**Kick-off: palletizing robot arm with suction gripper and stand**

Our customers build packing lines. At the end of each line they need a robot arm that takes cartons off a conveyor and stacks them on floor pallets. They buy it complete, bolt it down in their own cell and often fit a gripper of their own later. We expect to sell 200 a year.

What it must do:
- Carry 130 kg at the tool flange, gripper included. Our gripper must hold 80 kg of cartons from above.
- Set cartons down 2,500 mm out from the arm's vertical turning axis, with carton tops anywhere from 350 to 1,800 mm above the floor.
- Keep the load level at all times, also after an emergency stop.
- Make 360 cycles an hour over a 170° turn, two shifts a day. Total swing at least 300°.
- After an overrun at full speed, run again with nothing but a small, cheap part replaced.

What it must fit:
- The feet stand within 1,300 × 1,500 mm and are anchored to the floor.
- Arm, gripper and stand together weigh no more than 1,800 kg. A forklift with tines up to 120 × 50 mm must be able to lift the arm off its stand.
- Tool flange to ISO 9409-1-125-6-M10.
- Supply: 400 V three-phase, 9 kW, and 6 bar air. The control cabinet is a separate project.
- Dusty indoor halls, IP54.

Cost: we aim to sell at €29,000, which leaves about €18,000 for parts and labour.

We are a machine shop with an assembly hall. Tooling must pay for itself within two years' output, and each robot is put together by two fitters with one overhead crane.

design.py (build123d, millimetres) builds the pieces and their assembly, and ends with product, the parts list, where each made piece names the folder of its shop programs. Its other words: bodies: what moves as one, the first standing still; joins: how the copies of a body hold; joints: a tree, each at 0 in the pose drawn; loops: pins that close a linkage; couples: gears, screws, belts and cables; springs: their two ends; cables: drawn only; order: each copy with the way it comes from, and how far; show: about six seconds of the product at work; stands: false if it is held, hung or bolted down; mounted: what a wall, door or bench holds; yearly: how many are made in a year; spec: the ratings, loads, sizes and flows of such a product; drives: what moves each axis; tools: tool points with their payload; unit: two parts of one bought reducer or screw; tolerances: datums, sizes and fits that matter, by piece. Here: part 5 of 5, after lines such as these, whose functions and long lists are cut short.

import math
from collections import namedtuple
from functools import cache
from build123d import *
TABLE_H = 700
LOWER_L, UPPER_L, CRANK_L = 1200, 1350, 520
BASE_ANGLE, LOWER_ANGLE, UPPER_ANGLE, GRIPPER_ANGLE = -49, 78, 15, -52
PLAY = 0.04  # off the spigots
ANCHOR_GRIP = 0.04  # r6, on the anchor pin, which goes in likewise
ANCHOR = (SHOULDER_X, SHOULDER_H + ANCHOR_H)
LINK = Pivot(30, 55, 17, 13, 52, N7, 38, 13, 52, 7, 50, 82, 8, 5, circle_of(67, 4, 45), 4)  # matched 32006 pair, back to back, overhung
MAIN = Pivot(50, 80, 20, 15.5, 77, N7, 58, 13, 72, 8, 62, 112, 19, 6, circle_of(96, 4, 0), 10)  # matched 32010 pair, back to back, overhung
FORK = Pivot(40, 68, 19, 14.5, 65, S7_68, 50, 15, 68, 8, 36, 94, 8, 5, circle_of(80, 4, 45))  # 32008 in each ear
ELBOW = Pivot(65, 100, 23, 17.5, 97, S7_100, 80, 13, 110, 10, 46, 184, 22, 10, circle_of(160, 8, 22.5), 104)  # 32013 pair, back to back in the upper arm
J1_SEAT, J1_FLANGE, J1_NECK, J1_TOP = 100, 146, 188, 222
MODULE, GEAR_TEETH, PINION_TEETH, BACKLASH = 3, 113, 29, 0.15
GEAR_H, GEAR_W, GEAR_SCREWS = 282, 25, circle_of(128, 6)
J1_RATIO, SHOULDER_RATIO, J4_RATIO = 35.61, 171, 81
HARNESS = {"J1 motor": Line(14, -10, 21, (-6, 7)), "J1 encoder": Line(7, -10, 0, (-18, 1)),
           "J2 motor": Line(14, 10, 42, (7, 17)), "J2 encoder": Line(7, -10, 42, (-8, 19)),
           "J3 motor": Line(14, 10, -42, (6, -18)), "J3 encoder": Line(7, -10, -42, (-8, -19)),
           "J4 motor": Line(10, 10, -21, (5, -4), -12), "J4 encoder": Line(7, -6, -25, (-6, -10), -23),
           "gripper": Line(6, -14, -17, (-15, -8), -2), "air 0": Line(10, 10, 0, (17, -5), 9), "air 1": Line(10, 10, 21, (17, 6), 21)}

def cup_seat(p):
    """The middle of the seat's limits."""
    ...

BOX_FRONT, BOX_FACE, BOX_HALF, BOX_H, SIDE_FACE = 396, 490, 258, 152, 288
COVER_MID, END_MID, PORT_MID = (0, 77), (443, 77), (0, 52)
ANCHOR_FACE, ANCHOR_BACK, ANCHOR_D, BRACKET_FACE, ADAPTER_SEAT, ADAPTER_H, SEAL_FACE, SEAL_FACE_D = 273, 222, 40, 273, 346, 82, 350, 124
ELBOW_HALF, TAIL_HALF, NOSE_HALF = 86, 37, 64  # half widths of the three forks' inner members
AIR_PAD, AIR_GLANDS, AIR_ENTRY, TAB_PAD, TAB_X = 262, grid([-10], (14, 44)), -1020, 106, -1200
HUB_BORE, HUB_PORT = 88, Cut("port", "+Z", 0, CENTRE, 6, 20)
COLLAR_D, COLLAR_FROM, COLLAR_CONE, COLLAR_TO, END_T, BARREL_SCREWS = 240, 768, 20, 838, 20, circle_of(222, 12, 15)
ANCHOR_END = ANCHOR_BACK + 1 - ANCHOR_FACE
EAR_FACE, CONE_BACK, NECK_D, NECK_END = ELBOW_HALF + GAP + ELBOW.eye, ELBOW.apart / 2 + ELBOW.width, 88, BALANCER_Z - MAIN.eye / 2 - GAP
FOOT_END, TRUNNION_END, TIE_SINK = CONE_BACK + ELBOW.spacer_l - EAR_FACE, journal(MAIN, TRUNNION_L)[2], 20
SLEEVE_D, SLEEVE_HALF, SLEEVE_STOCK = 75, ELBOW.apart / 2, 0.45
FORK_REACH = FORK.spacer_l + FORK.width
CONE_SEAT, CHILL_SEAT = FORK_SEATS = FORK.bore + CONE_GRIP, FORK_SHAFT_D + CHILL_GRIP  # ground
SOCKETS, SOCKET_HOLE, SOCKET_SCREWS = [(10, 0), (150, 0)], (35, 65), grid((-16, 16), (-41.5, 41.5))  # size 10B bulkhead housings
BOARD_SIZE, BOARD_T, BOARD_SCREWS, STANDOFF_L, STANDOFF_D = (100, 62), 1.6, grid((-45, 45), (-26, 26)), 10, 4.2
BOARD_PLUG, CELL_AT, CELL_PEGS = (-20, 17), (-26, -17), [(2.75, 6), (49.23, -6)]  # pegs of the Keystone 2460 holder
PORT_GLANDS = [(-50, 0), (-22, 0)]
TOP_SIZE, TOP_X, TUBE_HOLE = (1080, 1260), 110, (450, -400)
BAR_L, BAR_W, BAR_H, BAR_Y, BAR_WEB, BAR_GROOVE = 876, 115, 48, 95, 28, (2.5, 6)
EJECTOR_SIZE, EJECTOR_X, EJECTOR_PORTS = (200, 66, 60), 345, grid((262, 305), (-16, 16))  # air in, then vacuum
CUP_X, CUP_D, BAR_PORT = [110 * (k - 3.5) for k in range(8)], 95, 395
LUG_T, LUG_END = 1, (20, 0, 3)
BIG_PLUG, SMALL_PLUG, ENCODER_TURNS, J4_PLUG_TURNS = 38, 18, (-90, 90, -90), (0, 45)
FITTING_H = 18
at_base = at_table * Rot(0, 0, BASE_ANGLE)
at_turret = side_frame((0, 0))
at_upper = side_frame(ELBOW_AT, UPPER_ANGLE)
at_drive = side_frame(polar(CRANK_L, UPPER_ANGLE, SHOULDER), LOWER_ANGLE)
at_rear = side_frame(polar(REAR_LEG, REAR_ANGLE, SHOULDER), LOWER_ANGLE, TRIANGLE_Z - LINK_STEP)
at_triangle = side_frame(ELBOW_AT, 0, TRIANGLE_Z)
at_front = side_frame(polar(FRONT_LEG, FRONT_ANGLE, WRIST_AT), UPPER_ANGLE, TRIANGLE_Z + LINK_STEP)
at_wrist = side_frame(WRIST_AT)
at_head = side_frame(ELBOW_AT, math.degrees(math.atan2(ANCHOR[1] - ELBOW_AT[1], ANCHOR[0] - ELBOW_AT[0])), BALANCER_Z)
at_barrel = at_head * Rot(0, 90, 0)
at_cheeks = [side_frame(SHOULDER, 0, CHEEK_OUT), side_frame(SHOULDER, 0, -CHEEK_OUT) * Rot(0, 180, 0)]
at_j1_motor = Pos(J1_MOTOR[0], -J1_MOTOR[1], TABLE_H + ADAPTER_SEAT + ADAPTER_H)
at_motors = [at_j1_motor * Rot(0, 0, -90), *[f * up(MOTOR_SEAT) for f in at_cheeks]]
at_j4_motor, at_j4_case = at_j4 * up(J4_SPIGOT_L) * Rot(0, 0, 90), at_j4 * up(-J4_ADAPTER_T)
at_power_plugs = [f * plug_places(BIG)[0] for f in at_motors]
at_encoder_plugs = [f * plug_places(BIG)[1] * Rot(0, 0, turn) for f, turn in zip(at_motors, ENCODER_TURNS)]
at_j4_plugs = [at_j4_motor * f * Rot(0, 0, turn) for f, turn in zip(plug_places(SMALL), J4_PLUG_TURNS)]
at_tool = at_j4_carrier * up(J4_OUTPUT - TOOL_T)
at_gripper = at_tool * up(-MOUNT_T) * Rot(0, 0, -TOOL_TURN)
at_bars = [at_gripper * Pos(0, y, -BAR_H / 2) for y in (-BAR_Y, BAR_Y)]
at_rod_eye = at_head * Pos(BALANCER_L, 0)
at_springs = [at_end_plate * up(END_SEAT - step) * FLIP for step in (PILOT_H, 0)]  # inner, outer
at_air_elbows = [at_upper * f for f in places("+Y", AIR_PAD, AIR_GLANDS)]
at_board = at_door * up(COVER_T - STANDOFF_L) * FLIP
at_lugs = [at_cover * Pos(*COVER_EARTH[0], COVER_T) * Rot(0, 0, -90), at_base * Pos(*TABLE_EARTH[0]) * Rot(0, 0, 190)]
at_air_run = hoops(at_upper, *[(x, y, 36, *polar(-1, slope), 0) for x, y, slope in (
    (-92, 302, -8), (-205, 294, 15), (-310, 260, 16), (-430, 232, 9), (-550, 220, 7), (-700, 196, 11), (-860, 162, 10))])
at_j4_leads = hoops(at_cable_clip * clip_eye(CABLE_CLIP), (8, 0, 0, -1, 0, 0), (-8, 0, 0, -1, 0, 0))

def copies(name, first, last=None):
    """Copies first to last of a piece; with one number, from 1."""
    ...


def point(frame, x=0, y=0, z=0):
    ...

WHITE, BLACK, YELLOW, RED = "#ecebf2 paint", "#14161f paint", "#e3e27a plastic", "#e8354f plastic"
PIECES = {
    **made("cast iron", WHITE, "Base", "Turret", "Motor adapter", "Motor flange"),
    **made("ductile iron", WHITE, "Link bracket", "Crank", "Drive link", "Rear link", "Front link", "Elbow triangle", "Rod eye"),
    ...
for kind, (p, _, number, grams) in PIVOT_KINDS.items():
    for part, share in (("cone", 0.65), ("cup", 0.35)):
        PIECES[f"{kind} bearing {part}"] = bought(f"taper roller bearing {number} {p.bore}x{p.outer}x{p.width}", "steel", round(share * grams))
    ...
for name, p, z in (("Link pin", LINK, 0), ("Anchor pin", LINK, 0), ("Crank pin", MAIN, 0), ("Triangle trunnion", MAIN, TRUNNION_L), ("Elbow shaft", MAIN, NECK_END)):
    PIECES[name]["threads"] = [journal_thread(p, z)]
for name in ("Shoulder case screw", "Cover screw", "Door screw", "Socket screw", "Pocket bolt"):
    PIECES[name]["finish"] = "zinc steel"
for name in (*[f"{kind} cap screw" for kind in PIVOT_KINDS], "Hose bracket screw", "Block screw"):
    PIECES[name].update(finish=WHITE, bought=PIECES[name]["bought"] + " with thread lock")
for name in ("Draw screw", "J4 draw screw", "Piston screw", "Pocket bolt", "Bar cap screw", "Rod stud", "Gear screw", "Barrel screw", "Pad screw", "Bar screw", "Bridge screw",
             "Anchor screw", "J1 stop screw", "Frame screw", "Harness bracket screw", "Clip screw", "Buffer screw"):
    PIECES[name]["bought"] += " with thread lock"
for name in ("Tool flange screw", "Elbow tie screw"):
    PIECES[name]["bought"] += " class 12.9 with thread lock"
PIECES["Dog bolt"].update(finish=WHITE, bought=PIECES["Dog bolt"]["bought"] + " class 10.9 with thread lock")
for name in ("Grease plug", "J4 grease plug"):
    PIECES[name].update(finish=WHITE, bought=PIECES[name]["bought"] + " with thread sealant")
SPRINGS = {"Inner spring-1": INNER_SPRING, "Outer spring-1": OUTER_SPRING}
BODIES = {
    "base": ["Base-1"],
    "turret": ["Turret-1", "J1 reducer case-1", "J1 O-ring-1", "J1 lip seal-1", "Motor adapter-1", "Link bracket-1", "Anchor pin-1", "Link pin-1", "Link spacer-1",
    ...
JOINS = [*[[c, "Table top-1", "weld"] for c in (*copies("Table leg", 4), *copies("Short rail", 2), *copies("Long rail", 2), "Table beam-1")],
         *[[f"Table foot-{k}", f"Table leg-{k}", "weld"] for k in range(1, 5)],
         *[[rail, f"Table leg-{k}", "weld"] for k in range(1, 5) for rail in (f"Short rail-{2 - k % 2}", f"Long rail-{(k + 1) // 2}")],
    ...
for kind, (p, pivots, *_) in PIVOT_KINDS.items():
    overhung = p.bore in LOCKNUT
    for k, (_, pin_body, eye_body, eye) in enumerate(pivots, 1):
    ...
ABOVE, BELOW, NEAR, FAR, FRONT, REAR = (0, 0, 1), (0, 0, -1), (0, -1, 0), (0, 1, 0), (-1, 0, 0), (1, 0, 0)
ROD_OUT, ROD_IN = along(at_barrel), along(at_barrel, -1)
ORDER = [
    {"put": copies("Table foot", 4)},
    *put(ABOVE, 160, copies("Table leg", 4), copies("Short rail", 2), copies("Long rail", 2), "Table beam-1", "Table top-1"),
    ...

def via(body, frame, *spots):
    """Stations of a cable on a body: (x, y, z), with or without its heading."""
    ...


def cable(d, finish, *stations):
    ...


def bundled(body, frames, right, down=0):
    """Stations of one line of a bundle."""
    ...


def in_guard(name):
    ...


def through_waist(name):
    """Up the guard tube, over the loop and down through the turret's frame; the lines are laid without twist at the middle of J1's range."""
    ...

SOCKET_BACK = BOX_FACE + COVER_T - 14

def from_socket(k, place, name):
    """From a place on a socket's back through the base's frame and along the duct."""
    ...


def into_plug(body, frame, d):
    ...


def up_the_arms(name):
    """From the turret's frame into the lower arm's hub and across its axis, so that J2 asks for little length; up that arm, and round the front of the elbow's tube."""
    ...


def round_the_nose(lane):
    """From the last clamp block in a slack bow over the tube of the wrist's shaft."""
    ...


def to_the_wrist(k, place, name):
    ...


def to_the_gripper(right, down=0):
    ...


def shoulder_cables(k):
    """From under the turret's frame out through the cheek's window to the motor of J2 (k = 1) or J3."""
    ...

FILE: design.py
def air_tubes(k):
    """Supply to the elbow, whose tube is fed out through its thread and pushed in there; on to the ejector; and vacuum to one bar."""
    s, name, x, top = 2 * k - 1, f"air {k}", PORT_GLANDS[1 - k][0], AIR_GLANDS[k][1]
    lane, (tube_x, tube_y), port = HARNESS[name].lane, in_guard(name), EJECTOR_PORTS[k]
    return [cable(10, RED, via("base", at_base, (TUBE_HOLE[0], TUBE_HOLE[1] - 7 * s, -120, 0, 0, 1), (TUBE_HOLE[0] - 60, TUBE_HOLE[1] - 7 * s, 22, -1, 0, 0.1),
                               (50, -372 - 7 * s, 26, -1, 0.1, 0.1), (x, -SIDE_FACE - 12, PORT_MID[1], 0, 1, 0), (x, -250, PORT_MID[1], 0, 1, 0),
                               (40, -160 + 8 * s, 45, 1, 0.4, 0), (120 - 7 * s, -70, 45, 0, 1, 0), (56, tube_y, 24 + tube_x, -1, 0, 0)),
                  through_waist(name), up_the_arms(name),
                  via("upper arm", at_upper, (-52, 70, top), (44, 100, top), (58, 156, top), (AIR_GLANDS[k][0], AIR_PAD - 14, top, 0, 1, 0))),
            cable(10, RED, via("upper arm", at_air_elbows[k], (-26, 0, 21, -1, 0, 0)), bundled("upper arm", at_air_run, -5.1 * s),
                  via("upper arm", at_upper, (-965, 146, lane - 3), (AIR_ENTRY - 6, 112, lane - 7, -1, -0.9, 0)), round_the_nose(lane), to_the_gripper(-5.1 * s),
                  via("gripper", at_gripper, (port[0] - 38, port[1] - 12, 56, 1, 0.4, 0), (*port, FITTING_H, 0, 0, -1))),
            cable(10, RED, via("gripper", at_gripper, (*EJECTOR_PORTS[k + 2], FITTING_H, 0, 0, 1), (350, 55 * s, 66), (BAR_PORT, s * BAR_Y, FITTING_H, 0, 0, -1)))]


CABLES = [
    *[cable(d, "black rubber", via("base", at_base, (SOCKET_BACK + 140, y, COVER_MID[1], 1, 0, 0), (BOX_FACE + 245, y, -40, 0, 0, -1), (BOX_FACE + 245, y, 130 - TABLE_H, 0, 0, -1),
                                   (BOX_FACE + 362, y, d / 2 - TABLE_H, 1, 0, 0))) for d, (y, _) in zip((26, 18), SOCKETS)],
    cable(14, "#d9d6de rubber", from_socket(0, -16, "J1 motor"),
          via("turret", at_turret, (-130, 380, 70, 0, 0, 1), (-128, 380, 105, 0.1, 0, 1), (-72, 386, 161, 1, 0.2, 0), (-14, 455, 161, 0, 1, 0)),
          into_plug("turret", at_power_plugs[0], BIG_PLUG)),
    cable(7, "black rubber", from_socket(1, -16, "J1 encoder"),
          via("turret", at_turret, (-96, 392, 22, 1, 0, 0.6), (0, 392, 54, 1, 0, 0), (78, 450, 54, 0, 1, 0), (66, 700, 60)), into_plug("turret", at_encoder_plugs[0], SMALL_PLUG)),
    *shoulder_cables(1), *shoulder_cables(2),
    cable(10, "#d9d6de rubber", to_the_wrist(0, -2, "J4 motor"), bundled("wrist", at_j4_leads, -3.6),
          via("wrist", at_wrist, (-181, -38, -61, 0, -1, -0.1), (-170, -72, -31, 0.35, 0, 1), (-158, -38, 0, 0, 1, 0)), into_plug("wrist", at_j4_plugs[0], SMALL_PLUG)),
    cable(7, "black rubber", to_the_wrist(1, 4, "J4 encoder"), bundled("wrist", at_j4_leads, 5.1), via("wrist", at_wrist, (-172, 30, -52, 0, 1, 0.3)),
          into_plug("wrist", at_j4_plugs[1], SMALL_PLUG)),
    cable(6, "white rubber", to_the_wrist(1, -6, "gripper"), via("wrist", at_wrist, (-68, 52, 22)), to_the_gripper(0, -6.6), via("gripper", at_gripper, (240, -8, 70, 1, 0.2, 0), (284, 0, 0, 0, 0, -1))),
    *air_tubes(0), *air_tubes(1),
    cable(4, "black rubber", via("base", at_board, (*BOARD_PLUG, BOARD_T, 0, 0, 1)), via("base", at_base, (432, 30, 112), (436, 110, 108), (SOCKET_BACK, SOCKETS[1][0], 105, 1, 0, 0))),
    cable(4.5, "#b9c832 plastic", via("base", at_lugs[0], (*LUG_END, 1, 0, 0)), via("base", at_lugs[1], (*LUG_END, -1, 0, 0)))]  # earth, from the base to the table


def hinge(name, on, moves, at, axis=NEAR, **more):
    return {"name": name, "type": "hinge", "on": on, "moves": moves, "at": at, "axis": list(axis), **more}


SHAFT_SEATS = {"Lower arm": [[LOWER_L, 0, s * (EAR_FACE + FOOT_END / 2)] for s in (-1, 1)], "Upper arm": [[-UPPER_L, 0, 0]], "Drive link": [[LOWER_L, 0, 0]],
               "Turret": [[*ANCHOR, (ANCHOR_FACE + ANCHOR_BACK) / 2]], **{name: [[ELBOW.bore / 2, 0, FOOT_END / 2]] for name in ("Elbow flange", "Triangle trunnion")}}


def cup_seats(p, *centres):
    return [{"at": list(at), "size": [round(p.outer + limit - cup_seat(p), 3) for limit in p.fit]} for at in centres]


def close_rounds(*seats):
    return [{"at": [0, 0, z], "d": d, "size": "js6"} for d, z in seats]


FITS = {"Rear link": cup_seats(LINK, (0, 0, 0), (LOWER_L, 0, 0)), "Front link": cup_seats(LINK, (0, 0, 0), (UPPER_L, 0, 0)), "Rod eye": cup_seats(LINK, (0, 0, 0)),
        **{name: cup_seats(MAIN, (0, 0, 0)) for name in ("Drive link", "Elbow triangle", "Balancer head")},
        "Wrist housing": cup_seats(FORK, *[(0, 0, s * (NOSE_HALF + FORK.width)) for s in (-1, 1)]),
        "Upper arm": [*cup_seats(FORK, *[(CRANK_L, 0, s * (TAIL_HALF + FORK.width)) for s in (-1, 1)]), *cup_seats(ELBOW, *[(0, 0, s * (SLEEVE_HALF + 10)) for s in (-1, 1)]),
                      *[{"at": [(HUB_BORE + ELBOW.outer) / 4, 0, s * SLEEVE_HALF], "place": 0.1} for s in (-1, 1)]],
        "Elbow sleeve": [{"at": [(ELBOW.bore + SLEEVE_D) / 4, 0, s * SLEEVE_HALF], "place": 0.005} for s in (-1, 1)],
        "Elbow shaft": close_rounds((ELBOW.bore - 0.02, 0)), **{name: close_rounds((ELBOW.outer - PLAY, FOOT_END / 2)) for name in ("Elbow flange", "Triangle trunnion")},
        "Anchor pin": close_rounds((ANCHOR_D + ANCHOR_GRIP, ANCHOR_END / 2)),
        **{name: close_rounds((CHILL_SEAT, 0), *[(CONE_SEAT, s * (half + FORK_REACH - 10)) for s in (-1, 1)])
           for name, half in (("Tail shaft", TAIL_HALF), ("Wrist shaft", NOSE_HALF))}}
for name, bores in SHAFT_SEATS.items():
    FITS[name] = FITS.get(name, []) + [{"at": at, "size": "H7"} for at in bores]
product = {
    "name": "Four-axis palletizing robot arm with suction gripper",
    "yearly": 200,
    "pieces": PIECES, "bodies": BODIES, "joins": JOINS, "order": ORDER,
    "joints": [
        # The ranges are the controller's; the buffers of J1, J2 and J3 stand 1 to 6 degrees beyond them
        hinge("J1", "base", "turret", point(at_base, z=J1_NECK), ABOVE, range=[-165 + BASE_ANGLE, 165 + BASE_ANGLE]),
        # The controller keeps the lower arm 30 to 155 degrees ahead of the crank; "after" gives a setting at which each runs its whole range
        hinge("J2", "turret", "lower arm", point(at_cheeks[0]), range=[50 - LOWER_ANGLE, 175 - LOWER_ANGLE], after={"J3": 5}),
        hinge("J3", "turret", "crank", point(at_cheeks[1]), range=[-15 - UPPER_ANGLE, 105 - UPPER_ANGLE], after={"J2": 59}),
        hinge("elbow", "lower arm", "upper arm", point(at_upper)),
        hinge("crank pin", "crank", "drive link", point(at_drive)),
        hinge("triangle", "lower arm", "triangle", point(at_triangle)),
        hinge("rear link", "turret", "rear link", point(at_rear)),
        hinge("front link", "triangle", "front link", point(at_front, UPPER_L)),
        hinge("wrist", "upper arm", "wrist", point(at_wrist)),
        hinge("J4", "wrist", "gripper", point(at_j4_case), ABOVE, range=[-360, 360]),
        hinge("balancer head", "lower arm", "barrel", point(at_head)),
        {"name": "balancer rod", "type": "slide", "on": "barrel", "moves": "rod", "at": point(at_barrel, z=COLLAR_TO), "axis": ROD_OUT},
        hinge("J1 gear", "turret", "J1 gear", point(at_base, z=GEAR_H), ABOVE),
        hinge("J1 rotor", "turret", "J1 rotor", point(at_j1_motor), ABOVE),
        hinge("J2 rotor", "turret", "J2 rotor", point(at_motors[1])),
        hinge("J3 rotor", "turret", "J3 rotor", point(at_motors[2])),
        hinge("J4 rotor", "wrist", "J4 rotor", point(at_j4_motor), ABOVE)],
    "loops": [{"between": ["drive link", "upper arm"], "at": point(at_upper, CRANK_L), "axis": NEAR},
              {"between": ["rear link", "triangle"], "at": point(at_rear, LOWER_L), "axis": NEAR},
              {"between": ["front link", "wrist"], "at": point(at_front), "axis": NEAR},
              {"between": ["rod", "turret"], "at": point(at_rod_eye), "axis": NEAR}],
    "couples": [
        {"follows": "J1 gear", "drive": "J1", "ratio": -J1_RATIO, "between": ["J1 reducer input-1", "J1 reducer carrier-1"], "unit": True},
        {"follows": "J1 rotor", "drive": "J1 gear", "ratio": -GEAR_TEETH / PINION_TEETH, "between": ["Pinion-1", "Centre gear-1"]},
        {"follows": "J2 rotor", "drive": "J2", "ratio": SHOULDER_RATIO, "between": ["Shoulder reducer input-1", "Shoulder reducer carrier-1"], "unit": True},
        {"follows": "J3 rotor", "drive": "J3", "ratio": SHOULDER_RATIO, "between": ["Shoulder reducer input-2", "Shoulder reducer carrier-2"], "unit": True},
        {"follows": "J4 rotor", "drive": "J4", "ratio": J4_RATIO, "between": ["J4 reducer input-1", "J4 reducer carrier-1"], "unit": True}],
    "drives": [*[{"joint": f"J{k}", "by": [f"Servo stator-{k}", f"Servo rotor-{k}"], "rated": rated, "peak": 7840, "speed": speed, "brake": True}
                 for k, rated, speed in ((1, 2880, 120), (2, 3136, 110), (3, 3136, 110))],  # the lesser of the reducer's rating and the motor's at 80 %
               {"joint": "J4", "by": ["J4 servo stator-1", "J4 servo rotor-1"], "rated": 310, "peak": 930, "speed": 300, "brake": True}],
    # The balancer pulls with 5.2 to 13.4 kN: at full lean it takes 3350 of the 4880 N m that weight and payload ask of J2.
    "springs": [{"copy": name, "from": ["barrel", point(f)], "to": ["rod", point(f, z=spring.fitted)]} for (name, spring), f in zip(SPRINGS.items(), at_springs)],
    "tolerances": {name: {"features": features} for name, features in FITS.items()},
    "tools": [{"on": "Tool flange-1", "at": point(at_tool), "payload_kg": 130}],
    # Rails, all from the controller's cabinet, whose two-channel stop circuit cuts the drives and drops the brakes:
    #   400 V from four servo drives: J1, J2 and J3 13 A (39 A peak) on 4 x 4 mm2, J4 4 A (12 A peak) on 4 x 1 mm2; socket 1, one motor cable each; a common power limit keeps the supply within 9 kW
    #   24 V 5 A from four brake outputs: socket 1, a pair in each motor cable
    #   5 V 0.6 A from the drives' encoder inputs: socket 2, one encoder cable each
    #   24 V 0.5 A from the I/O module, for the ejector's two valves and its vacuum switch: socket 2, gripper cable
    #   3.6 V 0.3 mA from the cell on the backup board: its lead to socket 2, then a pair in each encoder cable
    "cables": CABLES,
    "show": [{"move": {"J2": 32, "J3": 35}, "seconds": 1.1},  # down to the carton on the conveyor
             {"move": {"J2": 10, "J3": -5}, "seconds": 0.9},
             {"move": {"J1": -170, "J2": 35, "J3": 0, "J4": 90}, "seconds": 1.8},  # over to the pallet
             {"move": {"J2": 72, "J3": 45}, "seconds": 1.0},
             {"move": {"J2": 35, "J3": 0}, "seconds": 0.8},
             {"move": {"J1": 0, "J2": 0, "J3": 0, "J4": 0}, "seconds": 1.8}],
    "mounted": copies("Table foot", 4), "stands": False,  # on four floor anchors each, which are not drawn
    "spec": {"grams": 1475000, "volts": 400, "watts": 9000, "ip": 54, "mates": [["Tool flange-1", "PCD 125"]],
             # The bars work at 0.6 bar below the room, not above it
             "flows": [{"of": "air", "bar": 0.6, "in": point(f, CUP_X[0], 0, -BAR_H / 2 - 6), "out": point(f, BAR_PORT, 0, BAR_H / 2 + 8), "bore": 5} for f in at_bars]}}
